Hand-over note: water board visit, pumping station trash rack

The rack in front of the pumps clogs with weed, reeds and branches, and two men now clear it with hand rakes. The board wants a travelling trash rack cleaner: a grab crane that runs along the deck on its own track, picks the rubbish off the rack and drops it on land. Other boards have the same trouble. I expect 12 machines a year.

What they need:
- Lift 300 kg of wet rubbish per bite.
- Reach the foot of the nearly upright rack, 3.5 m below the deck.
- Drop it 2.5 m landward of the track's centreline, over a container wall 1.5 m high.
- Clear a strip at least 0.9 m wide per bite. Nothing thicker than 90 mm may slip through the grab.
- One full bite, rack to container and back, within 5 minutes.
- Travel at 20 m/min or more.
- Standing parts at ground level stay within 1.4 m of the deck's edge. Behind that is the walkway.
- Supply is 400 V three-phase, with 2.75 kW of motor power in all.
- The lorry crane takes 1,600 kg, track not included.
- Each machine comes with one straight 3 m length of track, giving at least 1.5 m of travel.
- It starts on the station's signal or by hand, and obeys the fence's gate switch. After a stop or a power cut, load and machine stay where they are.
- Outdoors all year: splash, silt, frost.

Works cost should stay under EUR 60,000, installation excluded.

We are a medium-sized machine builder with cutting, forming, machining, welding, painting and fitting in house. Foundries, forges, gear cutters, heat treaters, plastics shops, and hydraulic and electrical wholesalers are all within a day's drive.

The designer's answer:

**1. The moment that sizes everything**

The container's centre is 2.5 m out. I let the controller hold the grab within 3 m of the slew axis, so a load can be spread. The load and an estimated 210 kg of grab at 3 m give 510 × 9.81 × 3 = 15 kNm. The boom adds about 2, so I design for 17 kNm. Machine and load together weigh about 16.5 kN.

**2. A girder to hook round, not rails to stand on**

On two floor rails the weight acts 17 / 16.5 = 1.03 m from the middle. To stand freely the machine needs a gauge over 2 m, and the strip is 1.4 m. Hold-down claws would cure that, but those rails lie in the leaves.

So the track is one upright girder: two 200 × 100 × 6 hollow sections, one above the other, tied by four posts. A cabinet 790 wide and 1,300 long straddles it. The girder's centreline is 430 mm from the edge.

- **Overturning:** side rollers at two levels, 715 mm apart, take 17 / 0.715 / 2 = 11.9 kN each. They are rated at 1,600 kg rolling, or 15.7 kN.
- **Weight:** four 160 mm wheels run on the top rail. With the boom along the track, the front axle stands 500 mm before the slew axis, and rollers under the top rail hold the rear down 575 mm behind it. That axle takes (17 + 16.5 × 0.575) / 1.075 = 24.6 kN, or 12.3 kN a wheel. The wheels run on 25 × 6 strips near the rail's edges, because the 6 mm top wall would bend under wheels further in.
- **Drive:** the boom's weight presses the two lower rollers on the water side on the girder, so one of them is driven. At 43 rpm and 200 mm it gives 27 m/min, and 115 Nm gives 1.15 kN.
- **Holding:** that roller unloads when a load hangs over land. A rail brake, pressed on by springs with 6 kN, therefore holds whenever the carriage is not travelling.

**3. Slewing on a post**

A slewing ring would carry the moment, but needs flat machined seats on two weldments. A hollow king post in two bronze bushes needs two round seats, ground after welding. With the cost aim in mind I take the post.

- Its 160/100 section has a modulus of 341 cm³: 17 kNm gives 50 MPa in S355. The 31 kNm at which a tug is stopped gives at most 91, or about 230 at the 3 mm fillet under its head, where fatigue has to be worked out before release.
- The bushes stand 244 mm apart: 17,000 / 0.244 / (160 × 70) = 6 MPa, or 11 in that tug.
- A 315 cm³ motor at 100 bar gives 500 Nm. Through 5:1, less losses, that is 2 kNm. Bringing 510 kg at 3 m to 10°/s in one second takes about 0.8 kNm. Friction in the bushes, guessed at 0.1, adds 2 × 70 kN × 0.08 m × 0.1 = 1.1. That leaves no sure margin: the friction has to be measured under load before the motor's size is settled.

**4. Five metres of reach from a short boom**

A grab on ropes cannot press into matted weed. A single-stage telescope needs 2.75 m of stroke and about 0.4 m of overlap, which puts its tail 2 m behind the shoulder, over the walkway. Two stages of 1,500 and 1,700 mm keep the boom tube's tail at 0.95 m.

The tubes are 220 × 120, 180 × 100 and 140 × 80, all 5 mm thick. With the boom level and the load at 3 m, the inner tube carries 5.0 kN × 1.68 m = 8.4 kNm at the middle tube's mouth, or 114 MPa. Acetal pads guide the tubes, and at full stroke stand 400 and 245 mm apart.

Two 50/32 cylinders lie inside. At 200 bar each pulls 23 kN, against 6.3 kN of hanging weight, and the rest tears weed loose. Pushing is limited to 60 bar, or 11.8 kN, so that the slender rods do not buckle: even a plain 32 mm rod, clamped at both ends over the whole 3.79 m, stands 30 kN.

**5. Ninety degrees of tilt at full strength**

The boom goes from 82° down to 8° up. A cylinder on a crank would lose about 30% of its leverage at both ends and leave a rod in the dirt. Instead, two 90 mm pistons push a rack inside the cradle, which rolls round a fixed sector of 260 mm pitch radius.

At 200 bar that is 127 kN × 0.26 m = 33 kNm, or 30.5 after losses. The load case needs about 16. Gear cutting is the price.

**6. A grab that weed cannot fall through**

Each jaw has eleven 25 mm round bars at a pitch of 102 mm: 77 mm of gap and 1,045 mm of width. With the boom level, the lower jaw carries the whole load: 2.94 kN × 0.39 m = 1.15 kNm. A 50/30 cylinder at 145 bar gives at least 1.55. Bent bars welded into a tube need no pattern, unlike cast jaws.

**7. One oil flow, one movement at a time**

2.2 kW goes to the pump and 0.55 kW to travel. A 4 cm³ pump gives 5.4 l/min, which at 200 bar is 1.8 kW. Moving two axes at once would need a bigger motor, so the hydraulic axes take the oil in turn. Full stroke takes 70 s out and 41 s in. With tilting, slewing, both jaws and the reach to the container, a bite takes about 250 s.

**8. Oil and signals across moving joints**

- Hoses loop round the cone with slack for the whole slew. Two spring reels feed the jaws as the telescope runs out.
- A ten-pole conductor rail brings power, the gate and stop loop, and the station's start and reset.
- A counterbalance cartridge sits in the lifting cylinder's base, so no hose holds the boom up. The telescope's load does hang on hoses, with a hose-burst valve at its cylinders. Each jaw has its own check valve.

**9. Twelve a year means no tooling**

A cast cabinet or head would spread its patterns over twelve machines. Laser-cut plate and sawn hollow section need only jigs. S355 goes mainly where the moment runs, S235 into covers and lightly stressed parts.

**Making**
- Cabinet, head, cradle and grab: cut plate and section, welded.
- King post, hubs, wheels, pins: turned. Shoulder and jaw pins are stainless.
- Slew gears: hobbed. Rack and sector: 42CrMo4, teeth milled and induction hardened.
- Cone: spun. Slide pads: milled to the measured tubes.
- Bought: cylinders, motors, valves, reels, rollers, bearings, switchgear.

**Assembly**
1. Weld and paint the carriage. Grind the bush seats.
2. Fit wheels, rollers, brake and travel drive.
3. Lower the king post, bolt on its gear, fit the slew motor.
4. Run the carriage on to the track and bolt on the end stops.
5. Slide in the power pack from the rear.
6. Bolt on the head. Pin the cradle to it.
7. Strap on the telescope. Fit reels, then grab.
8. Lay hoses and cables, hang the control box, fill, bleed and test.

For service, the rear panel swings open with the control box on it, and the front door and hood covers unscrew.

**Check against the brief**
- 300 kg: met by calculation, save for the slew drive's margin; proof load to be tested.
- 3.5 m depth: met, 3.95 m with the grab shut.
- 2.5 m drop: met; the limit is 3 m. Wall of 1.5 m: met; the open lower jaw clears about 1.7 m with the boom raised 8°.
- Strip width and gap: met, 1,045 and 77 mm.
- 5 minutes: about 4 calculated, without travel; to be timed.
- 20 m/min: met, 27. Grip of the single driven tyre on a wet rail is to be tested.
- 1.4 m strip: met, 1.23 m to the control box's locks.
- 400 V and 2.75 kW: met.
- 1,600 kg: the budget is 1,200. Adding up the pieces points some 15% higher, about 1,380. To be weighed.
- Travel on 3 m of track: met, 1.78 m.
- Start signals and gate switch: provided; to be tested.
- Holding after a stop: provided by brakes and holding valves; to be tested under load.
- Weather: paint, zinc, stainless journals and a box heater; to be tested.
- EUR 60,000: not costed; the parts list has to be priced before release. Plate work without patterns, the post and the small pump serve it.

Still open:
- The 3 m limit rests on the controller. With the load level at full stroke, a side roller would see about 2,200 kg, above its rolling rating but below its standing rating of 2,400. Over land the rail brake adds 5.1 kN to one lower roller, which makes about 2,700 kg and fails. A limit on reach that works without the controller must be added; it isn't in the model yet.
- A full 23 kN tug at snagged weed loads the side rollers harder than lifting does. About 17 kN of it reaches the weed; the rest holds the hanging weight. With the boom at 82° and run right out, the tug's line passes 1.1 m from the lower rollers and the load hangs 1.6 m out: 17 × 1.1 + 5.0 × 1.6 + 3 for the boom, which then hangs beside its pin, = 30 kNm, or 21 kN on each upper roller. The machine stands still then, but with the boom flatter than about 78° a full tug would pass even the standing rating, which is 23.5 kN a roller or 33.6 kNm. The controller therefore works this moment out from the boom's angle and length and the oil pressure, always as for a full grab, and stops the telescope's pull at 31 kNm. Weed snagged further out tears less readily: at 65° and 3 m the load takes 15 kNm and the boom 4, so (31 - 19) / 1.5 = 8 kN is left for it. Those 19 kNm alone put 13.3 kN on a side roller, still within its rolling rating. This limit too rests on the controller; how far the pull overshoots before the valve shuts is to be tested. If it passes 33.6 kNm, the stop must be set lower.
- If one tine takes a jaw's whole 3 kN, it bends: it starts to yield at about 0.75 kN at the tip, and folds at about 1.2. Bars of 40 mm would stand it, at about 2.5 times the weight; the board has yet to be asked whether it would sooner replace bent ones.

design.py (build123d, millimetres) builds the pieces and their assembly, and ends with product, the parts list, where each made piece names the folder of its shop programs. Its other words: bodies: what moves as one, the first standing still; joins: how the copies of a body hold; joints: a tree, each at 0 in the pose drawn; stops: copies that meet at the end of a range; loops: pins that close a linkage; couples: gears, screws, belts and cables; cables: drawn only; order: each copy with the way it comes from, and how far; show: about six seconds of the product at work; stands: false if it is held, hung or bolted down; mounted: what a wall, door or bench holds; edge: stands at a table's edge; yearly: how many are made in a year; spec: the ratings, loads, sizes and flows of such a product; drives: what moves each axis; tools: tool points with their payload. Part 1 of 5:

FILE: design.py
"""Travelling trash rack cleaner: a hydraulic grab crane that straddles one upright girder."""

import math
from functools import cache

from build123d import *


# ---------------------------------------------------------------- sizes
light, skin, medium, sheet, web, plate, cheek, heavy, slab = 2, 3, 4, 6, 8, 12, 15, 20, 25  # stock thicknesses
slip = 0.4  # play of a tube or bar in the cut hole that it is welded into
pitches = {5: 0.8, 6: 1, 8: 1.25, 10: 1.5, 12: 1.75, 16: 2, 20: 2.5, 24: 3}
clear = {5: 5.5, 6: 6.6, 8: 9, 10: 11, 12: 13.5, 16: 17.5, 20: 22, 24: 25}
hexagons = {6: (10, 4), 8: (13, 5.3), 10: (16, 6.4), 12: (18, 7.5), 16: (24, 10), 20: (30, 12.5)}  # across flats, head
nuts = {5: (8, 4.7, 6.2), 8: (13, 6.8, 9.2), 16: (24, 14.8, 19.6), 20: (30, 18, 24), 24: (36, 21.5, 28.7)}  # across flats, height, height with insert

slew_angle, tilt_angle = -15, 48
slew_range, tilt_range, basket_range, comb_range = (-168, 18), (-57, 35), (-2, 71), (-14, 46)

# Track: one straight 3 m section of the station's girder; heights count from the cabinet's skirt
skirt = 90
rail_w, rail_h, rail_wall, tube_wall, rail_l, rail_y = 200, 100, 6, 5, 3000, -590
rail_low, rail_top = 115, 830  # upper faces of the two rails
strip_w, strip_h = 25, 6  # flat bar EN 10058
strip_x = (rail_w - strip_w) / 2  # flush with the top rail's side walls
post_w, post_ys, gusset_h = 100, (-350, 550, 1450, 2350), 350
post_cap = (120, 180)  # the hold-down rollers pass on both sides of it
gusset_window = [(35, 25, 10), (35, 230), (22, 325, 10)]
foot_size, anchor_grid = (320, 160), (260, 100)
travel, last_cam = 1780, 2160
stop_z, stop_pad, stop_reach, stop_bolts = 590, (76, 100), 125, (36, 56)
buffer_d, buffer_l, buffer_x, buffer_y, buffer_zs = 70, 70, -97, 560, (577, 603)
conductor_x, conductor_z, conductor_size, hanger_z = -90, 400, (56, 88), 505
collector_y, collector_l, collector_zs = -510, 120, (340, 370)

# Cabinet
cab_w, cab_l, deck_z, hood_z, hood_x = 790, 1300, 955, 1082, 261
slot_w, slot_z, opening_r = 325, 845, 50
wall_t, wall_r, wall_flange = 5, 8, 65
inner_x, inner_y, deck_x = cab_w / 2 - wall_t, cab_l / 2 - sheet, cab_w / 2 - wall_flange
deck_y, bulkhead_z = 352, 860
bay_l = inner_y - deck_y - medium
wall_legs = [(deck_z - wall_r - wall_t, 90, wall_r), (wall_flange - wall_r - wall_t, 0, 0)]  # straight, bend, inside radius
hood_legs, hood_w = [(259.3, 45, 4), (177, 0, 0)], bay_l + 2 * sheet
bearer_w, bearer_l = 40, 340
hood_screws = (300, bay_l - bearer_w)
front_opening, door_size, door_z, door_screws = (600, 120, 790), (690, 715), 457.5, ((318, 650), (318, 200))
handle_d, handle_y, handle_z, handle_r, handle_span, handle_rise = 10, 190, 620, 20, 180, 65
handle_legs = [(handle_rise - handle_r, -90, handle_r), (handle_span - 2 * handle_r, -90, handle_r), (handle_rise - handle_r, 0, 0)]
pinion_cover, pinion_cover_at, grease_hole = (196, 72), (42, 877), 50
rear_opening = (840, 106, 820)
panel_size, panel_depth, panel_z, panel_r, panel_swing = (940, 780), 60, 460, 4, 124
panel_window = (620, 400)  # behind the control box
hinge_d, hinge_l, hinge_pin, hinge_off, hinge_zs = 20, 120, (12, 30), 13, (145, 775)
latch_y, latch_notch, latch_cam = 435, (56, 60), (18, 28)
scraper_points, scraper_bolts = [(65, 720), (110, 665), (245, 665), (245, 720)], [(187, 692), (224, 692)]
clip_at, tow_bolts = (195, 575), [(-195, 236), (-195, 175)]
hose_slot, hose_slot_x = (200, 44), -298
earth_at, lock_washer, lug_t, lug_d, lug_l = (310, 835), (11, 6.4, 0.7), 1, 7, 22
deck_rib_y, deck_rib_z = 230, 850
duct_size, duct_l, duct_y = (80, 40), 260, 297
distributor_size, distributor_at, distributor_bolts, socket_pitch, socket_h = (54, 400, 50), (-15, 825), (300, 10), (26, 30), 12
cone_r, cone_top, cone_z, cone_corner = 265, 160, 1240, 14

# Running gear
wheel_d, wheel_w, wheel_x, wheel_y, axle_d = 160, 44, strip_x, 500, 40  # the wheels run on the strips, over the rail's side walls
cheek_x, cheek_h = wheel_x + wheel_w / 2 + skin, 100
wheel_z = rail_top + strip_h + wheel_d / 2
bearing = (40, 80, 18)  # 6208
roller_d, roller_w, sleeve_l, roller_zs = 200, 80, 90, (65, 780)
tyre_t, tyre_preload, eccentric = 14, 0.5, 2.5  # the eccentric sleeves set the preload on the rail as rolled, and take up wear
roller_x = (rail_w + roller_d) / 2 - tyre_preload
shelf_x, shelf_y, shelf_nose = 111, 450, 580  # clear of the rail in a curve of 7 m radius
cam_d, cam_w, cam_collar, cam_stud, cam_y, cam_z = 62, 29, 0.8, 49.5, 575, 696.5  # stud roller KR62
hold_ys, hold_z, track_switch = (470, 611), 660, (500, 690)
drive_z, drive_spigot, drive_pcd, drive_foot, drive_shaft = 130, 110, 130, 130, 50  # IEC B14 face, 160
brake_x, brake_y, brake_size, brake_bolts, brake_lift = 125, 345, (120, 80), (20, 102), 12
drive_bolts = [(y, z) for y in (-537, -382) for z in (398, 490)]
cap_washer_d, pin_washer_d, axle_thread, pin_thread = 60, 36, 24, 17
switch_d, switch_l, switch_nut, switch_gap = 18, 80, (24, 4), 5
clamp_h, clamp_pitch, hose_d, cable_d, supply_d = 26, 29, 16, 12, 16  # twin clamp DIN 3015-3

# Power pack
floor_z, floor_r, floor_window = roller_zs[0] + sleeve_l / 2 + sheet, 8, (160, 580)
floor_legs = [(228, 90, floor_r), (36, 0, 0)]
tank_x, tank_w, tank_l, tank_h, tank_lift, tank_r = -300, 260, 654, 202, 15, 4
tank_legs = [(tank_w / 2 - tank_r - light, 90, tank_r), (tank_h - tank_r - light, 0, 0)]
tank_end_legs = [(33, 90, tank_r), (tank_h + tank_lift - tank_r - skin, 0, 0)]
tank_bolts, tank_foot = (-70, 70), 15
rim_w, lid_bolt_rows = 25, 6
drain_at, sight_at, weld_socket = (-111, 0), (60, 160), (24, 16, 10)
lid_z = floor_z + tank_lift + tank_h + web + plate
motor_flange, motor_spigot, motor_pcd, bell_d, bell_flange, motor_foot = 250, 180, 215, 186, 14, 13  # IEC 100L, B5
motor_shaft, motor_key, pump_key = 28, (10, -38), (8, 7, 32, 17.3)  # DIN 6885
manifold_at, manifold_size, manifold_bolts, gauge_at = (45, 235), (70, 70, 290), (44, 110), (-18, -16)
valve_zs, valve_screws, valve_h = (55, 105, 155, 205, 255), (40.5, 31.75), 42  # ISO 4401 size 6
filter_at, filter_d, filter_bolts = (50, -215), 66, 90
filler_at, level_at = (-65, -270), (-65, -180)

# Control box
box_size, box_depth, box_wall, box_z, box_door = (800, 600), 300, 2, 490, 20
box_bolts, box_studs, stud_h, chassis_size, chassis_y = (700, 520), (640, 400), 20, (700, 450), -30
entry_size, entry_x, entry_y, entry_pitch = (160, 44), 207, 250, 19
loop_ds, loop_xs, loop_z = (10, *[cable_d] * 4, supply_d, 5), (-405, -305), 425  # seven leads cross the panel's hinge, with slack for its whole swing
loop_clamp, loop_clamp_at, loop_bolts, loop_top = (24, 168), (-300, 695), 148, 760
din_l, din_ys, din_screws = 600, (90, -130), 560  # rail EN 60715, 35 x 7.5
lock_at, beacon_at = [(-360, -180), (-360, 180)], (235, 240)
controls_at = [(210, 170), (130, 170), (70, 170), (10, 170), (-220, 170), (din_ys[1], 65)]  # on the far side: stop, reset, start, mode, pendant, isolator
box_earth, door_earth, earth_stud = (-375, 15), (60, -40), 12

# Slew below the flanges
housing_d, housing_zs, grease_z = 210, (932, 1246), 1130
journal_d, bush_d, bush_l, bush_flange = 160, 180, 70, (204, 6)
post_bore, post_pilot, post_z = 100, (112, 12), 925.5
post_head, post_blend, weld_bevels = 216, 3, (5, 18)
flange_z, flange_d, flange_pcd, flange_angles = 1252, 320, 260, (35, 70, 110, 145, 215, 250, 290, 325)
dowel_angle, dowel_slip = 127.5, 12.05
slew_m, slew_teeth, pinion_teeth, slew_w, pinion_w, slew_pcd = 4, 90, 18, 40, 46, 136
pinion_x, pinion_z = slew_m * (slew_teeth + pinion_teeth) / 2, 882
orbit_z, orbit_spigot, orbit_holes, orbit_shaft = 858, 82.55, 106.4, 32  # SAE A, two bolts
vane_d, vane_r, slew_switch_z = 176, 205, post_z - slew_w - plate / 2
vane_root, vane_tip, slew_stop_r, slew_stop_l = 110, 30, 188, 90

# Shoulder: angles of the sector count from the boom's side, upward
pivot_x, pivot_z = 165, 1450
tilt_m, tilt_teeth, tilt_w, root_r, rim_r, rim_angles, rim_teeth = 10, 52, 60, 4.2, 210, (-24, 205), (-9, 22)
tilt_r = tilt_m * tilt_teeth / 2
head_z = flange_z + slab + heavy
guard_w, guard_start, guard_heading, guard_legs = 80, (-218, 181), 225, [(183, 45, 90), (30, 0, 0)]
hose_block_at, hose_block_bolts = (-322, -10), 44
rib_size = (120, 115)
pin_d, pin_l, boss_d, boss_l = 50, 204, 100, 113
hub_spigot, hub_flange, hub_d, hub_l, hub_pcd, hub_bore = 90, 190, 124, 30, 160, 60
cap_d, cap_pcd, pivot_bush_flange = 130, 96, (76, 3)

# Cradle and boom: x runs down the boom from the shoulder pin, z away from the pin
boom_w, cradle_h, cradle_z, cradle_xs = 120, 140, 292, (-770, 650)
cradle_top, cradle_low = cradle_z + cradle_h / 2, cradle_z - cradle_h / 2
cradle_window, window_r, cradle_end, ram_bolts = (330, 66), 10, (150, 128), (112, 92)
wing_r, wing_x, wing_top = 125, 230, (120, 545)
rack_xs, rack_h, rack_teeth = (-530, 310), 60, (-12, 8)
rack_z = tilt_r - tilt_m + rack_h / 2
ram_bore, ram_d, ram_l, ram_base, piston_l, piston_float = 90, 100, 520, 30, 45, 2.5
ram_stop = round(rack_xs[0] - piston_l - math.radians(tilt_range[1]) * tilt_r - cradle_xs[0] + heavy, 1)
back_pad, back_lip, back_screws = (200, 76, 45.8), 8, 120  # its height sets the rack's backlash
tilt_switches, tilt_flag_d = [(123, 190), (-157, 168)], 30  # one leaves the rim at the lowest tilt, one meets the flag at the highest
clamp_xs, spacer_size, strap_w, strap_r, tie_d, tie_zs, tie_thread = (-622, 478), (100, 180), 70, 8, 16, (178, 740), 60
strap_legs = [(boom_w / 2 + 0.5 - strap_r, 90, strap_r), (95, 0, 0)]
tie_y = boom_w / 2 + 0.5 + sheet + tie_d / 2
boom_h, boom_z, boom_xs, boom_key_w = 220, 660, (-945, 1155), 96
middle_size, middle_xs, inner_size, inner_xs = (100, 180), (-850, 1205), (80, 140), (-845, 1215)
plug_x, plug_screws, plug_hole, sunk_d = -935, 70, 10.5, 11.2
elbow_d, elbow_r, elbow_z = 60.3, 135, 60  # DIN 2605
pad_l, pad_base, pad_h, pad_play, pad_screws, pad_inset = 100, 14.8, 35, 0.2, 56, 5  # each set is milled to its measured tubes
pad_key, grease_way, grease_x, doubler_l = (30, 12), 4, 40, 130
strokes = (1500, 1700)  # the first stage bears the larger moment, and keeps the longer overlap
tele_z, tele_d, tele_bore, tele_rod, tele_flange, tele_bolts = 32, 60, 50, 32, (100, 64, 15), (82, 36)
boom_clamps = [(-710, 605, 55), (-350, 605, -45), (790, 595, 0), (1035, 595, 0)]  # x, z, the way the hoses run
cradle_clamp, clamp_base, port_ys = (-400, 290, 30), (34, 56), (-16, 16)
port_thread, port_pitch = 16.66, 1.337  # G3/8
pipe_d, pipe_y, pipe_clip_xs, pipe_clip_bolt = 10, 90, (-340, 290), 14  # on the far side
sensor_at, sensor_bolts, sensor_wire_y = (330, 630), 124, 100  # on the far side
reel_z, drum_d, drum_w, drum_slot, drum_bolts = 500, 410, 197, (130, 70), [(x, z) for x in (-85, 85) for z in (-85, 15)]
drum_y = boom_w / 2 + cheek
bar_w, bar_l, bar_z, bar_bolts, swivel_screws, swivel_inlet = 84, 250, 191, 220, (52, 84), (62, 40, 14)
lug_depth, drum_window = 108, 60
hose_y, hose_z = 141, 686
rail_size, rail_start, rail_slope, rail_ls, rail_turn, rail_off, rail_bolts = 30, (-140, 185), 6.5, (842, 245), 86, 124, (240, 740)
flag_size, flag_at, boom_switch_x = (130, 36), (-78, 710), 1100

# Grab: z counts from the middle of its head
grab_z = 750
grab_flange, grab_bolts = (220, 560, 860), [(y, z) for y in (-84, 84) for z in (590, 670, 750, 830)]
head_w, head_xs, head_window, head_window_at = 200, (1255, 1595), (120, 50), (1500, -40)
tray_l, tray_r, tray_hole, tray_notch = 410, 10, 150, (90, 105)
tray_legs = [(272, 90, tray_r), (36, 0, 0)]
rib_y = 80
anchor_x, check_at = 1385, (1480, 20)
jaw_x, jaw_z, bearing_y, bearing_half, cap_h, cap_screws, bearing_hole = 1710, 105, 250, 180, 70, (-160, 0, 160), 11
shaft_d, shaft_wall, shaft_l, collar_d = 70, 8, 1088, 92
shell_bore, shell_d, shell_flange, shell_play, cap_dowels, cap_dowel_slip = 75, 80, (90, 3), 0.5, (-54, 54), 8.05
tine_d, tine_pitch, tine_count, tine_root, tine_point = 25, 102, 11, -25, 5
tine_ys = [(k - tine_count // 2) * tine_pitch for k in range(tine_count)]
long_ys, short_ys = [y for y in tine_ys if abs(y) > tine_pitch], [y for y in tine_ys if abs(y) <= tine_pitch]
tie_x, tie_size, tip_bar = 115, (660, 56), (30, 1050)
basket_legs, comb_legs = [(210, -54, 190), (60, -90, 450), (50, 0, 0)], [(250, -43, 110), (485, 0, 0)]
jaw_angles, lever_angles, tip_bar_at = (34, 103), (50, 107), (20, 30)
lever_r, lever_y, jaw_pin, eye_at = 80, 40, 25, (1370, 145)
jaw_ram_shut, jaw_stroke, stop_tube_l, jaw_ports, port_y, port_d = 299, 95, 14, (70, 175), 68, 18

# ---------------------------------------------------------------- helpers
X, Y, Z = Vector(1, 0, 0), Vector(0, 1, 0), Vector(0, 0, 1)
CUT = Mode.SUBTRACT


def frame(x, y, z, z_dir=Z, x_dir=None):
    return Plane((x, y, z), x_dir=x_dir, z_dir=z_dir).location


def upright(y):
    """The place of a plate that is drawn in x and z and is thick from y toward -y."""
    return frame(0, y, 0, -Y, X)


def across(x):
    """The place of a plate that is drawn in y and z and is thick from x toward +x."""
    return frame(x, 0, 0, X, Y)


def polar(r, degrees):
    return r * math.cos(math.radians(degrees)), r * math.sin(math.radians(degrees))


def ring_of(count, d, start=0):
    return [polar(d / 2, start + 360 * k / count) for k in range(count)]


def corners(w, h):
    return [(x * w / 2, y * h / 2) for x in (-1, 1) for y in (-1, 1)]


def both_sides(points):
    """A symmetric outline from its right half."""
    return [*points, *((-p[0], *p[1:]) for p in reversed(points))]


def outline(points):
    """A polygon; a third number rounds that corner."""
    with BuildSketch() as sketch:
        Polygon(*(p[:2] for p in points), align=None)
        for x, y, r in (p for p in points if len(p) == 3):
            fillet(sketch.vertices().sort_by_distance((x, y, 0))[0], r)
    return sketch.sketch


def half_section(points):
    """The (radius, z) outline of a turned piece."""
    return Plane.XZ * outline(points).face()


def box_section(w, h, wall):
    with BuildSketch() as sketch:
        RectangleRounded(w, h, 2 * wall)
        RectangleRounded(w - 2 * wall, h - 2 * wall, wall, mode=CUT)
    return sketch.sketch


def annulus(d, bore):
    with BuildSketch() as sketch:
        Circle(d / 2)
        Circle(bore / 2, mode=CUT)
    return sketch.sketch


def run(legs, start=(0, 0), heading=0):
    """The edges of a line of straights and bends: (straight, angle, radius), left turns positive."""
    at, edges = Vector(*start), []
    for straight, angle, r in legs:
        if straight:
            edges.append(Edge.make_line(at, at + Vector(*polar(straight, heading))))
            at = edges[-1] @ 1
        if angle:
            side = math.copysign(90, angle)
            centre = at + Vector(*polar(r, heading + side))
            edges.append(Edge.make_three_point_arc(at, *(centre + Vector(*polar(r, heading - side + angle * f)) for f in (0.5, 1))))
            at, heading = edges[-1] @ 1, heading + angle
    return edges


def folded(legs, t, both=False):
    """The section, in x and z, of a sheet that lies on z = 0 and folds up; both: at both ends alike."""
    outer, inner = run([(s, a, r + t) for s, a, r in legs]), run(legs, (0, t))
    half = Face(Wire([*outer, *inner, Edge.make_line(outer[-1] @ 1, inner[-1] @ 1), Edge.make_line((0, 0), (0, t))]))
    with BuildSketch() as sketch:
        add(half)
        if both:
            mirror(about=Plane.YZ)
    return Plane.XZ * sketch.face()


def backlash(m):
    return 0.04 * m


def half_tooth(m, teeth, r):
    """Half the angle that an involute tooth of 20 degrees takes at this radius."""
    pitch = m * teeth / 2
    base = pitch * math.cos(math.radians(20))
    involute = lambda at: math.sqrt((at / base) ** 2 - 1) - math.acos(base / at)
    return 90 / teeth + math.degrees(involute(pitch) - involute(max(r, base)) - backlash(m) / 2 / pitch)


def gear_section(m, teeth):
    """The first tooth lies on +x."""
    pitch, base = m * teeth / 2, m * teeth / 2 * math.cos(math.radians(20))
    tip, root = pitch + m, pitch - 1.25 * m
    half = lambda r: half_tooth(m, teeth, r)
    rise, heel = (0.27 + 5 / teeth) * m, math.degrees((0.25 + 2.5 / teeth) * m / root)  # the fillet that a hob leaves
    low = max(base, root + rise)
    radii, edges = [low + (tip - low) * f for f in (0, 0.1, 0.3, 0.6, 1)], []
    for k in range(teeth):
        mid, step = 360 * k / teeth, 360 / teeth
        for side in (-1, 1):
            edges.append(Edge.make_spline([Vector(*polar(r, mid + side * half(r))) for r in radii]))
            foot = [(root, half(root) + heel), (root + 0.3 * rise, half(root + 0.3 * rise) + 0.3 * heel), (root + rise, half(root + rise))]
            edges.append(Edge.make_three_point_arc(*(polar(r, mid + side * a) for r, a in foot)))
            if low > foot[-1][0]:
                edges.append(Edge.make_line(*(polar(r, mid + side * half(r)) for r in (foot[-1][0], low))))
        edges.append(Edge.make_three_point_arc(*(polar(tip, mid + f * half(tip)) for f in (-1, 0, 1))))
        edges.append(Edge.make_three_point_arc(*(polar(root, mid + a) for a in (half(root) + heel, step / 2, step - half(root) - heel))))
    with BuildSketch() as sketch:
        add(Face(Wire.combine(edges)[0]))
    return sketch.sketch


def block(x0, x1, y0, y1, z0, z1, mode=Mode.ADD):
    with Locations(((x0 + x1) / 2, (y0 + y1) / 2, (z0 + z1) / 2)):
        Box(abs(x1 - x0), abs(y1 - y0), abs(z1 - z0), mode=mode)


def barrel(d, z0, z1, place=Location(), mode=Mode.ADD):
    with Locations(place * Pos(0, 0, (z0 + z1) / 2)):
        Cylinder(d / 2, abs(z1 - z0), mode=mode)


def holes(d, places, depth=None):
    with Locations(*places):
        Hole(d / 2, depth)


def tapped(d, places, depth):
    """Blind threads, with the core hole three pitches deeper."""
    holes(d, places, depth)
    holes(core(d), places, depth + 3 * pitches[d])


def core(d):
    return round(d - pitches[d] + 0.01, 1)


def hexagon(flats):
    with BuildSketch() as sketch:
        RegularPolygon(flats / 2, 6, major_radius=False)
    return sketch.sketch


def tube(w, h, wall, xs):
    """A length of hollow section along x."""
    extrude(Plane.YZ.offset(xs[0]) * box_section(w, h, wall).face(), amount=xs[1] - xs[0])


def thread(d, start, end, male=False, pitch=None):
    return {"male": male, "d": d, "pitch": pitch or pitches[d], "from": list(start), "to": list(end)}


# ---------------------------------------------------------------- track
def make_track_rail():
    with BuildPart() as part:
        tube(rail_w, rail_h, rail_wall, (0, rail_l))
    return part.part


def make_running_strip():
    """It leads the wheels' load into the top rail's side wall. Both seams run its whole length: a 4 mm fillet inside, a flush flare weld outside."""
    with BuildPart() as part:
        block(0, rail_l, -strip_w / 2, strip_w / 2, 0, strip_h)
    return part.part


post_l, stub_l = rail_top - rail_h - web - rail_low, skirt + rail_low - rail_h - heavy


def make_track_post():
    with BuildPart() as part:
        tube(post_w, post_w, tube_wall, (0, post_l))
        holes(10, [frame(30, post_w / 2, 0, Y)], 2 * tube_wall)  # vent
        holes(8, [frame(hanger_z - rail_low, -post_w / 2, 0, -Y)], 2 * tube_wall)  # hanger of the conductor rail
    return part.part


def make_post_cap():
    """Welded all round, it spreads the post's thrust along the top rail's bottom wall."""
    with BuildPart() as part:
        with BuildSketch():
            RectangleRounded(*post_cap, 10)
        extrude(amount=web)
    return part.part


def make_post_gusset():
    """It leads the post's moment into the side walls of the bottom rail; its window is seal-welded to the post."""
    foot = rail_w / 2 - 2 * rail_wall
    with BuildPart() as part:
        extrude(outline(both_sides([(foot, 0), (foot, web), (post_w / 2 - 2 * tube_wall, gusset_h)])), amount=web)
        extrude(outline(both_sides(gusset_window)), amount=web, mode=CUT)
    return part.part


def make_track_stub():
    with BuildPart() as part:
        tube(post_w, rail_w - 4 * tube_wall, tube_wall, (0, stub_l))
    return part.part


def make_track_foot():
    with BuildPart() as part:
        with BuildSketch():
            RectangleRounded(*foot_size, 15)
        extrude(amount=heavy)
        holes(22, [(0, 0), *corners(*anchor_grid)])  # drain, and M20 anchors in the deck
    return part.part


def make_stop_pad():
    with BuildPart() as part:
        with BuildSketch():
            RectangleRounded(*stop_pad, 6)
        extrude(amount=heavy)
        holes(12, corners(*stop_bolts))
    return part.part


def make_end_stop():
    w, h = stop_pad
    with BuildPart() as part:
        with BuildSketch(), Locations(((w / 2 - stop_reach) / 2, 0)):
            RectangleRounded(w / 2 + stop_reach, h, 10)
        extrude(amount=heavy)
        holes(clear[12], corners(*stop_bolts))
    return part.part


def make_travel_cam():
    """The last mark for the travel switches; the posts are the others."""
    with BuildPart() as part:
        extrude(outline(both_sides([(post_w / 2, hold_z, 8), (post_w / 2, rail_top - rail_h)])), amount=sheet)
    return part.part


# ---------------------------------------------------------------- cabinet
hood_corner = (hood_x, hood_z, 6)


def make_end_plate():
    with BuildPart() as part:
        with BuildSketch():
            add(outline(both_sides([(cab_w / 2, 0), (cab_w / 2, hood_z - cab_w / 2 + hood_x), hood_corner])))
            RectangleRounded(slot_w, 2 * slot_z, opening_r, mode=CUT)
        extrude(amount=sheet)
        holes(clear[10], both_sides(scraper_bolts))
        holes(clear[8], [clip_at, *tow_bolts])
    return part.part


def wall_with(opening):
    """A side wall, x upward, with its top edge folded in."""
    extrude(folded(wall_legs, wall_t), amount=inner_y, both=True)
    w, low, high = opening
    with BuildSketch() as cutout, Locations(((low + high) / 2, 0)):
        RectangleRounded(high - low, w, opening_r)
    extrude(cutout.sketch, amount=wall_t, mode=CUT)


def make_front_wall():
    with BuildPart() as part:
        wall_with(front_opening)
        holes(6, [(z, y) for y, z in both_sides(door_screws)])
        holes(clear[12], [(z, y) for y, z in drive_bolts])
        y, z = pinion_cover_at
        holes(8, [(z, y)])
        holes(grease_hole, [(z, 0), (z, 2 * y)])  # the slew gears are seen and greased through them
    return part.part


def make_pinion_cover():
    with BuildPart() as part:
        with BuildSketch():
            RectangleRounded(*pinion_cover, 5)
        extrude(amount=skin)
        holes(clear[8], [(0, 0)])
    return part.part


distributor_feet = [(distributor_at[0] + way * distributor_bolts[0] / 2, distributor_at[1] + distributor_bolts[1]) for way in (-1, 1)]


def make_rear_wall():
    with BuildPart() as part:
        wall_with(rear_opening)
        with BuildSketch(), Locations((panel_z + latch_notch[1] / 2 - web, -rear_opening[0] / 2)):  # way of the latch
            RectangleRounded(*latch_notch[::-1], 4)
        extrude(amount=wall_t, mode=CUT)
        holes(6, [earth_at[::-1]])
        holes(clear[6], [(z, -y) for y, z in distributor_feet])
    return part.part


def make_deck():
    with BuildPart() as part:
        with BuildSketch():
            Rectangle(2 * deck_x, 2 * deck_y)
            Circle((housing_d + slip) / 2, mode=CUT)
            with Locations((hose_slot_x, 0)):
                SlotOverall(*hose_slot, rotation=90, mode=CUT)
        extrude(amount=plate)
    return part.part


def make_deck_rib():
    """It takes the cone's moment to the side walls."""
    with BuildPart() as part:
        extrude(outline(both_sides([(inner_x, deck_rib_z), (inner_x, deck_z - plate, wall_r + 2)])), amount=plate)
        holes(switch_d, [(0, slew_switch_z)])
    return part.part


def make_cable_duct():
    """Welded under the deck, it carries hoses and cables over the top rail."""
    with BuildPart() as part:
        tube(*duct_size, light, (-duct_l / 2, duct_l / 2))
    return part.part


def make_cable_bar():
    """It reaches from a hold bracket to the leads of the control box."""
    with BuildPart() as part:
        block(-loop_clamp[0] / 2, loop_clamp[0] / 2, -loop_clamp_at[0] - hold_ys[1], loop_clamp[1] / 2, 0, plate)
        holes(8, [(0, way * loop_bolts / 2) for way in (-1, 1)])
    return part.part


def make_bulkhead():
    """The inner wall of a hood; the side walls' flanges pass through its notches."""
    under = deck_z - wall_t - slip
    with BuildPart() as part:
        extrude(outline(both_sides([(inner_x, bulkhead_z), (inner_x, under, wall_r + 2), (deck_x, under), (deck_x, deck_z),
                                    (hood_x + hood_z - deck_z, deck_z), hood_corner])), amount=medium)
    return part.part


def make_wheel_cheek():
    """Each pair is welded in on a mandrel, which keeps its holes in line."""
    with BuildPart() as part:
        with BuildSketch(), Locations((inner_y - bay_l / 2 - wheel_y, 0)):
            Rectangle(bay_l, cheek_h)
        extrude(amount=plate)
        holes(axle_d + slip, [(0, 0)])
    return part.part


def make_cover_bearer():
    with BuildPart() as part:
        block(-bearer_w / 2, bearer_w / 2, -bearer_l / 2, bearer_l / 2, 0, plate)
        holes(8, [(0, y * hood_screws[0] / 2) for y in (-1, 1)])
    return part.part


def make_hood_cover():
    with BuildPart() as part:
        extrude(folded(hood_legs, light, both=True), amount=hood_w / 2, both=True)
        holes(clear[8], corners(*hood_screws))
    return part.part


def make_door():
    with BuildPart() as part:
        with BuildSketch():
            RectangleRounded(*door_size, opening_r + 10)
        extrude(amount=light)
        holes(clear[6], [(y, z - door_z) for y, z in both_sides(door_screws)])
    return part.part


def bent_rod(d, legs, start=(0, 0), heading=0):
    path = Wire(run(legs, start, heading))
    with BuildSketch(Plane(path @ 0, z_dir=path % 0)) as section:
        Circle(d / 2)
    sweep(section.sketch, path)


def make_handle():
    with BuildPart() as part:
        bent_rod(handle_d, handle_legs, (-handle_span / 2, 0), 90)
    return part.part


def make_scraper():
    with BuildPart() as part:
        extrude(outline([(*p, 3) for p in scraper_points]), amount=plate)
        holes(10, scraper_bolts)
    return part.part


panel_legs = [(panel_size[0] / 2 - panel_r - skin, 90, panel_r), (panel_depth - panel_r - skin, 0, 0)]
panel_end_legs = [(panel_size[1] / 2 - panel_r - skin, 90, panel_r), panel_legs[1]]


def make_rear_panel():
    """A shallow tray on lift-off hinges that shuts the rear opening and carries the control box."""
    with BuildPart() as part:
        extrude(folded(panel_legs, skin, both=True), amount=panel_end_legs[0][0] - skin, both=True)
        extrude(Rot(0, 0, 90) * folded(panel_end_legs, skin, both=True), amount=panel_legs[0][0] - skin, both=True)
        holes(switch_d + slip, [(latch_y, 0)])
        holes(clear[8], [(x, y + box_z - panel_z) for x, y in corners(*box_bolts)])
        with BuildSketch():
            RectangleRounded(*panel_window, opening_r)
            with Locations((-entry_x, box_z - panel_z + entry_y)):
                SlotOverall(*entry_size)
        extrude(amount=skin, mode=CUT)
    return part.part


def make_tow_arm():
    """It takes the current collector along."""
    (x, top), (_, low), edge = *tow_bolts, 18
    with BuildPart() as part:
        extrude(outline([(x - edge, low - edge, 8), (x + edge, low - edge, 8), (x + edge, top, 20), (conductor_x + edge, collector_zs[0] - edge, 10),
                         (conductor_x + edge, collector_zs[1] + edge, 8), (conductor_x - edge, collector_zs[1] + edge, 10), (x - edge, top + edge, 20)]), amount=web)
        holes(8, tow_bolts)
        holes(clear[8], [(conductor_x, z) for z in collector_zs])
    return part.part


def cone_line(inset):
    """The cone's section, from its top inward by inset: (radius, depth)."""
    h = cone_z - deck_z
    lean = math.degrees(math.atan2(cone_r - cone_top, h))
    flat = cone_top - cone_corner * math.tan(math.radians(90 - lean) / 2)
    side = (h - cone_corner * (1 - math.sin(math.radians(lean))) - sheet * math.sin(math.radians(lean))) / math.cos(math.radians(lean))
    start = (housing_d + slip) / 2
    return run([(flat - start, 90 - lean, cone_corner - inset), (side, 0, 0)], (start, inset))


def make_cone():
    outer, inner = cone_line(0), cone_line(sheet)
    with BuildPart() as part:
        section = Face(Wire([*outer, *inner, Edge.make_line(outer[0] @ 0, inner[0] @ 0), Edge.make_line(outer[-1] @ 1, inner[-1] @ 1)]))
        revolve(Plane.XZ * section, Axis.Z)
        holes(clear[10], [frame(0, -cone_r, cone_z - grease_z, -Y, X)], cone_r - cone_top)  # way of the grease nipple
    return part.part


# ---------------------------------------------------------------- running gear
shelf_corner = [(inner_x, inner_y), (slot_w / 2 + 8, inner_y), (shelf_x, shelf_nose, 10)]


def shelf_outline(y0):
    return outline([(inner_x, y0 + 50), *shelf_corner, (shelf_x, y0, 5), (roller_x + 80, y0, 20)])


def make_roller_shelf():
    with BuildPart() as part:
        extrude(shelf_outline(shelf_y), amount=sheet)
        holes(20.5, [(roller_x, wheel_y + eccentric)])
    return part.part


def make_brake_shelf():
    """Two of them hold a side roller and the rail brake between them."""
    y0 = brake_y - brake_size[1] / 2
    with BuildPart() as part:
        extrude(outline([(inner_x, shelf_y + 50), *shelf_corner, (brake_x, y0, 5), (brake_x + brake_size[0], y0, 20)]), amount=sheet)
        holes(20.5, [(roller_x, wheel_y + eccentric)])
        holes(clear[12], [(brake_x + x, brake_y) for x in brake_bolts])
    return part.part


def make_drive_shelf():
    with BuildPart() as part:
        extrude(shelf_outline(wheel_y - 90), amount=plate)
        holes(drive_spigot, [(roller_x, wheel_y)])
        holes(clear[8], [(roller_x + x, wheel_y + y) for x, y in ring_of(4, drive_pcd, 45)])
    return part.part


shelf_zs = [(z - sleeve_l / 2 - sheet, z + sleeve_l / 2) for z in roller_zs]


def make_hold_plate():
    with BuildPart() as part:
        extrude(outline([(hold_ys[0], hold_z, 10), (hold_ys[1], hold_z), (hold_ys[1], shelf_zs[1][0]), (hold_ys[0], shelf_zs[1][0])]), amount=cheek)
        holes(clear[24], [(cam_y, cam_z)])
        holes(switch_d, [track_switch])
    return part.part


def make_hold_bracket():
    """It takes a hold-down roller's load to the end plate and the wall."""
    top = shelf_zs[1][0]
    with BuildPart() as part:
        extrude(outline([(shelf_x, hold_z), (roller_x, hold_z, 50), (inner_x, top - 30), (inner_x, top), (shelf_x, top)]), amount=cheek)
    return part.part


def make_stud_spacer():
    with BuildPart() as part:
        extrude(annulus(50, clear[24]), amount=plate)
    return part.part


def make_buffer_arm():
    """It stands between an upper and a lower shelf, which take the buffers' blow in their planes."""
    low, high = shelf_zs[0][1] + sheet, shelf_zs[1][0]
    with BuildPart() as part:
        extrude(outline([(-230, low), (-195, low), (-195, 490, 40), (-64, 540, 15), (-64, 640, 15), (-190, 640, 20), (-190, high), (-300, high), (-300, 600, 60), (-230, 380, 60)]), amount=heavy)
        holes(12, [(buffer_x, z) for z in buffer_zs])
    return part.part


seat_r, wheel_half = bearing[1] / 2 - 0.015, wheel_w / 2  # N7
wheel_bore = [(seat_r + 1, wheel_half), (seat_r, wheel_half - 1), (seat_r, wheel_half - bearing[2]), (seat_r - 4, wheel_half - bearing[2])]
wheel_rim = [(wheel_d / 2 - 3, wheel_half), (wheel_d / 2, wheel_half - 3)]


def make_load_wheel():
    top = [*reversed(wheel_bore), *wheel_rim]
    with BuildPart() as part:
        revolve(half_section([*top, *((r, -z) for r, z in reversed(top))]), Axis.Z)
    return part.part


def headed_pin(d, length, head_d, head_h):
    """The outside of a pin from its tip at z = 0 to the back of its head."""
    r = d / 2 - 0.02
    return [(r - 1, 0), (r, -1), (r, -length), (head_d / 2, -length), (head_d / 2, -length - head_h + 1), (head_d / 2 - 1, -length - head_h)]


def pin_with_thread(profile, d, depth):
    revolve(half_section([(0, 0), *profile, (0, profile[-1][1])]), Axis.Z)
    tapped(d, [(0, 0, 0)], depth)


axle_profile = headed_pin(axle_d, 2 * (cheek_x + plate), 50, 8)


def make_wheel_axle():
    with BuildPart() as part:
        pin_with_thread(axle_profile, 12, axle_thread)
    return part.part


def make_wheel_spacer():
    with BuildPart() as part:
        extrude(annulus(48.3, 40.3), amount=2 * (wheel_x - wheel_half) - 0.6)
    return part.part


def make_wheel_washer():
    with BuildPart() as part:
        extrude(annulus(50, axle_d + slip), amount=skin)
    return part.part


def make_drive_spacer():
    with BuildPart() as part:
        extrude(annulus(30, 14), amount=inner_x - roller_x - drive_foot)
    return part.part


def make_cap_washer():
    with BuildPart() as part:
        extrude(annulus(cap_washer_d, clear[12]), amount=sheet)
    return part.part


def make_pin_washer():
    with BuildPart() as part:
        extrude(annulus(pin_washer_d, clear[8]), amount=skin)
    return part.part


# ---------------------------------------------------------------- power pack
def make_bay_floor():
    with BuildPart() as part:
        extrude(folded(floor_legs, wall_t), amount=shelf_y, both=True)
        with BuildSketch(), Locations((floor_legs[0][0] / 2, 0)):
            RectangleRounded(*floor_window, opening_r)
        extrude(amount=wall_t, mode=CUT)
        holes(6, [(inner_x + tank_x + x, way * tank_bolt_y) for x in tank_bolts for way in (-1, 1)])
    return part.part


tank_toe = tank_end_legs[0][0] + tank_r + skin
tank_bolt_y = tank_l / 2 + tank_toe - tank_foot
tank_ports = [frame(*drain_at, 0, -Z), frame(-tank_w / 2, *sight_at, -X)]


def make_tank_body():
    with BuildPart() as part:
        extrude(folded(tank_legs, light, both=True), amount=tank_l / 2, both=True)
        holes(clear[12], tank_ports, 2 * light)
    return part.part


def make_tank_end():
    """An end wall with its foot turned out."""
    with BuildPart() as part:
        extrude(folded(tank_end_legs, skin), amount=tank_w / 2, both=True)
        holes(clear[6], [(tank_foot, x) for x in tank_bolts])
    return part.part


rim_size = (tank_w, tank_l + 2 * skin)
lid_bolts = [(way * (rim_size[0] - rim_w) / 2, (k / (lid_bolt_rows - 1) - 0.5) * (rim_size[1] - rim_w)) for way in (-1, 1) for k in range(lid_bolt_rows)]


def make_tank_rim():
    """The lid is bolted on it with liquid sealant, and lifts off with the pump."""
    with BuildPart() as part:
        with BuildSketch():
            RectangleRounded(*rim_size, 3)
            RectangleRounded(*(v - 2 * rim_w for v in rim_size), 10, mode=CUT)
        extrude(amount=web)
        holes(6, lid_bolts)
    return part.part


manifold_feet = [(manifold_at[0] + x, manifold_at[1] + y) for x, y in corners(*manifold_bolts)]
filter_feet = [(filter_at[0], filter_at[1] + way * filter_bolts / 2) for way in (-1, 1)]


def make_tank_lid():
    with BuildPart() as part:
        with BuildSketch():
            RectangleRounded(tank_w + 10, tank_l + 16, 5)
        extrude(amount=plate)
        holes(bell_d + 2, [(0, 0)])
        holes(filter_d + 1, [filter_at])
        holes(12, ring_of(4, motor_pcd, 45))
        holes(8, [*manifold_feet, *filter_feet])
        holes(20, [filler_at, level_at])
        holes(22, [manifold_at])  # pressure line
        holes(clear[6], lid_bolts)
    return part.part


def make_chassis_plate():
    with BuildPart() as part:
        with BuildSketch(), Locations((0, chassis_y)):
            RectangleRounded(*chassis_size, 5)
        extrude(amount=light)
        holes(clear[8], [(x, y + chassis_y) for x, y in corners(*box_studs)])
        holes(clear[5], [(way * din_screws / 2, y) for y in din_ys for way in (-1, 1)])
    return part.part


# ---------------------------------------------------------------- slew below the flanges
housing_l = housing_zs[1] - housing_zs[0]
housing_r, seat_l = bush_d / 2 - 0.3, bush_l + 2
housing_bore = [(bush_d / 2 + 1, housing_l), (housing_r, housing_l - 1.5), (housing_r, 1.5), (bush_d / 2 + 1, 0)]


def make_slew_housing():
    """Grease fills the room between the two bushes; their seats are finished after welding."""
    with BuildPart() as part:
        revolve(half_section([*housing_bore, (housing_d / 2, 0), (housing_d / 2, housing_l)]), Axis.Z)
        holes(bush_d, [frame(0, 0, 0, -Z), Pos(0, 0, housing_l)], seat_l)
        holes(6, [frame(0, housing_d / 2, grease_z - housing_zs[0], Y)], heavy)
    return part.part


def bush_profiles(bore, d, length, flange, mouth=1):
    """Outside and bore of a flanged bush, each from its tip to the back of its flange; it is 0.1 tight in its seat, and its bore closes by as much."""
    r, inside, (flange_d, flange_h) = d / 2 + 0.05, bore / 2 + 0.05, flange
    return ([(r - 1, length), (r, length - 2), (r, 0), (flange_d / 2, 0), (flange_d / 2, -flange_h)],
            [(inside + 1, length), (inside, length - 1), (inside, mouth - flange_h), (inside + mouth, -flange_h)])


slew_bush = bush_profiles(journal_d, bush_d, bush_l, bush_flange, post_blend)
pivot_bush = bush_profiles(pin_d, hub_bore, cheek + hub_l - 2, pivot_bush_flange)


def make_slew_bush():
    with BuildPart() as part:
        revolve(half_section([*slew_bush[0], *reversed(slew_bush[1])]), Axis.Z)
    return part.part


post_h, journal_r = flange_z - post_z, journal_d / 2 - 0.1
post_foot = [(post_pilot[0] / 2 - 1, -post_pilot[1]), (post_pilot[0] / 2 - 0.025, 1 - post_pilot[1]), (post_pilot[0] / 2 - 0.025, 0), (journal_r - 1, 0), (journal_r, 1)]
post_r, post_top = post_head / 2, post_h + slab
post_rim = [(post_r - weld_bevels[0], post_h), (post_r, post_h + weld_bevels[0]), (post_r, post_top - weld_bevels[1]), (post_r - weld_bevels[1], post_top)]


def make_king_post():
    """Journals and head are one piece, so that no weld lies where the moment is highest."""
    with BuildPart() as part:
        revolve(half_section([(post_bore / 2, -post_pilot[1]), *post_foot, (journal_r, post_h, post_blend), *post_rim, (post_bore / 2, post_top)]), Axis.Z)
        tapped(12, ring_of(8, slew_pcd), 24)
    return part.part


flange_bolts, dowel_at = [polar(flange_pcd / 2, a) for a in flange_angles], ring_of(2, flange_pcd, dowel_angle)


def make_post_flange():
    """It is butt-welded round the king post's head, right through and from both sides; the seam is dressed flush and tested."""
    with BuildPart() as part:
        extrude(annulus(flange_d, post_head + slip), amount=slab)
        holes(16, flange_bolts)
        holes(12, dowel_at)
    return part.part


def make_head_flange():
    with BuildPart() as part:
        barrel(flange_d, 0, heavy)
        holes(clear[16], flange_bolts)
        holes(dowel_slip, dowel_at)
    return part.part


slew_windows, slew_window_d = ring_of(6, 240, 30), 70


def make_slew_wheel():
    with BuildPart() as part:
        extrude(gear_section(slew_m, slew_teeth), amount=slew_w)
        holes(post_pilot[0], [(0, 0)])
        holes(slew_window_d, slew_windows)
        holes(clear[12], ring_of(8, slew_pcd))
    return part.part


pinion_key = (10, 8, 40, 19.3)  # DIN 6885: width, height, length, keyway's floor from the axis
keyway_w = pinion_key[0] + 0.06  # D10


def make_slew_pinion():
    with BuildPart() as part:
        extrude(gear_section(slew_m, pinion_teeth), amount=pinion_w)
        holes(orbit_shaft, [(0, 0)])
        block(0, pinion_key[3], -keyway_w / 2, keyway_w / 2, 0, pinion_w, CUT)
    return part.part


orbit_seat, orbit_bolts = round(orbit_spigot + 0.05, 1), [(0, way * orbit_holes / 2) for way in (-1, 1)]
orbit_shelf = [(-26, -deck_rib_y), (60, -deck_rib_y), (110, -60, 40), (110, 60, 40), (60, deck_rib_y), (-26, deck_rib_y)]


def make_motor_shelf():
    """It spans the two deck ribs, and takes the tooth force in its plane."""
    with BuildPart() as part:
        extrude(outline(orbit_shelf), amount=cheek)
        holes(orbit_seat, [(0, 0)])
        holes(12, orbit_bolts)
    return part.part


def make_slew_vane():
    """At the two ends of the swing it passes a switch in a deck rib, and then meets a stop."""
    with BuildPart() as part:
        with BuildSketch():
            Circle(vane_r)
            with Locations(Rot(0, 0, slew_angle + 180)):
                add(outline(both_sides([(vane_root / 2, 0), (vane_tip / 2, slew_stop_r - 8), (vane_tip / 2, vane_r + 5)])), mode=Mode.INTERSECT)
            Circle(vane_d / 2)
        extrude(amount=plate)
        holes(post_bore, [(0, 0)])
        holes(clear[12], ring_of(8, slew_pcd))
    return part.part


def make_slew_stop():
    """Welded to a deck rib; its face lies along the vane's flank."""
    overrun = math.radians(slew_range[1] + slew_angle)
    tip, foot = (vane_tip / 2 / math.cos(overrun) + y * math.tan(overrun) for y in (slew_stop_r, deck_rib_y))
    with BuildPart() as part:
        extrude(outline([(tip, slew_stop_r), (tip + heavy, slew_stop_r), (foot + slew_stop_l, deck_rib_y - web), (foot + slew_stop_l, deck_rib_y), (foot, deck_rib_y)]), amount=heavy)
    return part.part


# ---------------------------------------------------------------- shoulder
rim_turn = 90 - tilt_angle  # a tooth points at the rack
sector_gaps = [360 * (k + 0.5) / tilt_teeth for k in range(rim_teeth[0], rim_teeth[1] + 1)]
rim_holes = [polar(rim_r + 20, a) for a in range(-55, 160, 52)]  # they hold it while its teeth are cut


def sector_gap():
    """The gap between two teeth, on +x, drawn on past their tips."""
    radii = [tilt_r + f * tilt_m for f in (-1.25, 0, 1.5)]
    flanks = [[polar(r, way * (180 / tilt_teeth - half_tooth(tilt_m, tilt_teeth, r))) for r in radii] for way in (-1, 1)]
    with BuildSketch() as sketch:
        with BuildLine():
            for flank in flanks:
                ThreePointArc(*flank)
            for end in (0, -1):
                Line(flanks[0][end], flanks[1][end])
        make_face()
        fillet(sketch.vertices().group_by(Axis.X)[0], root_r)
    return sketch.sketch


def rim_sector():
    r = tilt_r + tilt_m
    with BuildSketch() as sketch:
        Circle(r)
        Circle(rim_r, mode=CUT)
        Polygon((0, 0), *(polar(3 * r, a - rim_turn) for a in (rim_angles[1], 270, 360 + rim_angles[0])), align=None, mode=CUT)
    return sketch.sketch


def make_sector_rim():
    """Only a skin of 2 on its teeth is hard; the seam to the web lies 35 further in."""
    with BuildPart() as part:
        with BuildSketch():
            add(rim_sector())
            with Locations(*(Rot(0, 0, a) for a in sector_gaps)):
                add(sector_gap(), mode=CUT)
        extrude(amount=tilt_w)
        holes(clear[8], rim_holes)
    return part.part


def make_sector_web():
    """The upright of the head, drawn about the pin; its horn at the back carries the guard and the hose block."""
    foot, reach = head_z - pivot_z, flange_d / 2 - 12
    inside = run(guard_legs, Vector(*guard_start) + Vector(*polar(skin, guard_heading + 90)), guard_heading)
    with BuildPart() as part:
        with BuildSketch():
            Circle(rim_r)
            Polygon((reach - pivot_x, foot), polar(rim_r, rim_angles[0]), (2 * rim_r, -rim_r), (0, -2 * rim_r), (-rim_r, -rim_r), (-rim_r, foot), align=None, mode=CUT)
            with BuildLine():
                Polyline(inside[0] @ 0.45, inside[0] @ 1)
                add(inside[1:])
                Polyline(inside[-1] @ 1, (-reach - pivot_x, foot + 50), (-reach - pivot_x, foot), (-100, foot), polar(rim_r - 20, rim_angles[1] + 3),
                         polar(tilt_r + 24, rim_angles[1] + 3), polar(tilt_r + 24, 185), polar(tilt_r + 24, 165), inside[0] @ 0.45)
            make_face()
        extrude(amount=heavy)
        holes(boss_d + slip, [(0, 0)])
        holes(8, [(hose_block_at[0], hose_block_at[1] + way * hose_block_bolts / 2) for way in (-1, 1)])
    return part.part


def make_tilt_flag():
    with BuildPart() as part:
        extrude(annulus(tilt_flag_d, 8), amount=cheek)
    return part.part


def make_head_rib():
    with BuildPart() as part:
        extrude(outline([(0, 0), (rib_size[0], 0), (rib_size[0], 12), (12, rib_size[1]), (0, rib_size[1])]), amount=plate)
    return part.part


def make_gear_guard():  # it ends short of the cradle, which passes over it as the boom rises
    with BuildPart() as part:
        extrude(folded(guard_legs, skin), amount=guard_w / 2, both=True)
    return part.part


boss_bore = [(pin_d / 2 + 1, boss_l), (pin_d / 2 - 0.2, boss_l - 1.2), (pin_d / 2 - 0.2, 1.2), (pin_d / 2 + 1, 0)]  # as turned; it is ground to size after welding
lock_offset = 36


def make_pivot_boss():
    with BuildPart() as part:
        revolve(half_section([*boss_bore, (boss_d / 2, 0), (boss_d / 2, boss_l)]), Axis.Z)
        holes(pin_d, [(0, 0)])
        holes(12, [frame(boss_d / 2, 0, boss_l / 2 + lock_offset, X)], boss_d / 2)
    return part.part


pin_profile = [(pin_d / 2 - 2, pin_l), (pin_d / 2 - 0.025, pin_l - 3), (pin_d / 2 - 0.025, 3), (pin_d / 2 - 2, 0)]
dimple, dimple_d = 6, 12.5


def make_pivot_pin():
    with BuildPart() as part:
        revolve(half_section([(0, pin_l), *pin_profile, (0, 0)]), Axis.Z)
        holes(dimple_d, [frame(pin_d / 2, 0, pin_l / 2 + lock_offset, X)], dimple)  # seat of the lock screw
    return part.part


hub_outside = [(hub_d / 2 - 1, hub_l), (hub_d / 2, hub_l - 1), (hub_d / 2, plate), (hub_flange / 2, plate), (hub_flange / 2, 0),
               (hub_spigot / 2 - 0.025, 0), (hub_spigot / 2 - 0.025, 1 - cheek), (hub_spigot / 2 - 1, -cheek)]
hub_inside = [(hub_bore / 2 + 1, -cheek), (hub_bore / 2, 1 - cheek), (hub_bore / 2, hub_l - 2), (hub_bore / 2 + 2, hub_l)]

def make_pivot_hub():
    with BuildPart() as part:
        revolve(half_section([*hub_outside, *hub_inside]), Axis.Z)
        holes(clear[10], ring_of(8, hub_pcd, 22.5))
        tapped(8, [(x, y, hub_l) for x, y in ring_of(4, cap_pcd)], 14)
    return part.part


def make_pivot_bush():
    with BuildPart() as part:
        revolve(half_section([*pivot_bush[0], *reversed(pivot_bush[1])]), Axis.Z)
    return part.part


def make_pivot_cap():
    with BuildPart() as part:
        barrel(cap_d, 0, sheet)
        holes(clear[8], ring_of(4, cap_pcd))
        holes(6, [(0, 0)])  # grease nipple
    return part.part


# ---------------------------------------------------------------- cradle
def on_rail(s):
    x, z = polar(s, rail_slope)
    return rail_start[0] + x, rail_start[1] + z


def make_cradle_tube():
    with BuildPart() as part:
        tube(boom_w, cradle_h, sheet, cradle_xs)
        with BuildSketch(Plane.XY.offset(-cradle_h / 2)):
            RectangleRounded(*cradle_window, window_r)
        extrude(amount=sheet, mode=CUT)
        holes(clear[10], [(way * back_screws / 2, 0, cradle_h / 2) for way in (-1, 1)], 2 * sheet)
        holes(6, [(0, 0, cradle_h / 2)], 2 * sheet)  # grease nipple
    return part.part


def make_cradle_end():
    with BuildPart() as part:
        with BuildSketch():
            RectangleRounded(*cradle_end, 12)
        extrude(amount=heavy)
        holes(ram_d + 1, [(rack_z - cradle_z, 0)])
        holes(12, corners(*ram_bolts))
    return part.part


def make_cradle_plate():
    """Carries the pivot hub below the tube and a hose reel above it."""
    reach = math.hypot(wing_x, cradle_low)
    touch = polar(wing_r, math.degrees(math.atan2(cradle_low, wing_x) - math.acos(wing_r / reach)))
    with BuildPart() as part:
        with BuildSketch():
            Circle(wing_r)
            add(outline(both_sides([touch, (wing_x, cradle_low, 20), (wing_x, cradle_top - 25, 20), (*wing_top, 20)])))
        extrude(amount=cheek)
        holes(hub_spigot, [(0, 0)])
        holes(10, ring_of(8, hub_pcd, 22.5))
        holes(20, [(0, reel_z)])
        holes(8, [*((x, reel_z + z) for x, z in drum_bolts), on_rail(rail_bolts[0])])
        holes(switch_d, tilt_switches)
    return part.part


rack_gaps = [k * math.pi * tilt_m for k in range(rack_teeth[0], rack_teeth[1] + 1)]


def rack_gap():
    """The gap between two teeth, open toward -y, drawn on past their tips."""
    slope, half = math.tan(math.radians(20)), math.pi * tilt_m / 4 + backlash(tilt_m) / 2
    line = tilt_m - rack_h / 2
    return outline(both_sides([(half + 1.5 * tilt_m * slope, line - 1.5 * tilt_m), (half - 1.25 * tilt_m * slope, line + 1.25 * tilt_m, root_r)]))


def make_rack():
    with BuildPart() as part:
        block(*rack_xs, -tilt_w / 2, tilt_w / 2, -rack_h / 2, rack_h / 2)
        with BuildSketch(Plane.XZ), Locations(*((x, 0) for x in rack_gaps)):
            add(rack_gap())
        extrude(amount=tilt_w, both=True, mode=CUT)
        tapped(20, [frame(x, 0, 0, X) for x in rack_xs], 34)
    return part.part


def make_back_pad():
    """It alone guides the rack, by its back and flanks."""
    length, w, h = back_pad
    with BuildPart() as part:
        block(-length / 2, length / 2, -w / 2, w / 2, -h - back_lip, 0)
        block(-length, length, -(tilt_w + slip) / 2, (tilt_w + slip) / 2, -h - back_lip, -h, CUT)
        tapped(10, [(way * back_screws / 2, 0) for way in (-1, 1)], 23)
        holes(5, [(0, 0)])  # grease way
    return part.part


spacer_l = boom_z - boom_h / 2 - cradle_top


def make_boom_spacer():
    with BuildPart() as part:
        tube(*spacer_size, tube_wall, (0, spacer_l))
    return part.part


def make_boom_key():
    """Plug-welded under the boom, it sits in the lower spacer and takes the pull along the boom."""
    with BuildPart() as part:
        with BuildSketch():
            RectangleRounded(spacer_size[0] - 2 * tube_wall - 1, boom_key_w, tube_wall + 1)
        extrude(amount=plate)
        holes(44, [(0, 0)])
    return part.part


def make_clamp_base():
    with BuildPart() as part:
        with BuildSketch():
            RectangleRounded(*clamp_base, 4)
        extrude(amount=plate)
        holes(8, [(0, 0)])
    return part.part


def make_strap():
    with BuildPart() as part:
        extrude(folded(strap_legs, sheet, both=True), amount=strap_w / 2, both=True)
    return part.part


def make_tie_rod():
    with BuildPart() as part:
        barrel(tie_d, 0, tie_zs[1] - tie_zs[0])
    return part.part


def make_clamp_plate():
    with BuildPart() as part:
        with BuildSketch():
            RectangleRounded(strap_w - 10, 2 * tie_y + 46, 8)
        extrude(amount=heavy)
        holes(clear[16], [(0, way * tie_y) for way in (-1, 1)])
    return part.part


drum_slot_z, lug_z = hose_y - drum_y - light, bar_z - cheek / 2 - light
lug_angles = [a + way * (90 - drum_window) for a in (0, 180) for way in (-1, 1)]


def make_drum():
    """A rolled ring with its seam on -x and the hose's window on +x."""
    with BuildPart() as part:
        extrude(annulus(drum_d, drum_d - 2 * light), amount=drum_w)
        half = math.degrees(drum_slot[0] / (drum_d - light))
        with BuildSketch(Plane.XY.offset(drum_slot_z)):
            Polygon((0, 0), polar(drum_d, -half), polar(drum_d, half), align=None)
        extrude(amount=drum_slot[1] / 2, both=True, mode=CUT)
        holes(clear[8], [Rot(0, 0, a) * frame(drum_d / 2, 0, lug_z, X) for a in lug_angles], 3 * skin)
    return part.part


def make_drum_back():
    with BuildPart() as part:
        extrude(annulus(drum_d, clear[20]), amount=light)
        holes(clear[8], drum_bolts)
    return part.part


def make_drum_lug():
    with BuildPart() as part:
        with BuildSketch():
            Circle(drum_d / 2 - light)
            with Locations((0, drum_d / 2)):
                Rectangle(bar_w, 2 * lug_depth, mode=Mode.INTERSECT)
        extrude(amount=cheek)
        tapped(8, [frame(0, drum_d / 2 - light, cheek / 2, Y)], 18)
        holes(8, [(0, bar_bolts / 2)])
    return part.part


def make_reel_bar():
    with BuildPart() as part:
        with BuildSketch():
            RectangleRounded(bar_w, bar_l, 3)
        extrude(amount=sheet)
        holes(clear[8], [(0, way * bar_bolts / 2) for way in (-1, 1)])
        with Locations(*((x, y, sheet) for x, y in corners(*swivel_screws))):
            CounterSinkHole(clear[5] / 2, sunk_d / 2, counter_sink_angle=90)
    return part.part


def mitred_rail(length, mitre):
    """Square tube along x, its far end cut to meet the other length."""
    tube(rail_size, rail_size, skin, (0, length + rail_size))
    split(bisect_by=Plane((length, 0, 0), z_dir=(*polar(1, mitre), 0)), keep=Keep.BOTTOM)


def make_hose_rail():
    with BuildPart() as part:
        mitred_rail(rail_ls[0], rail_turn / 2)
        holes(clear[8], [(s, 0) for s in rail_bolts])
    return part.part


def make_rail_return():
    with BuildPart() as part:
        mitred_rail(rail_ls[1], -rail_turn / 2)
    return part.part
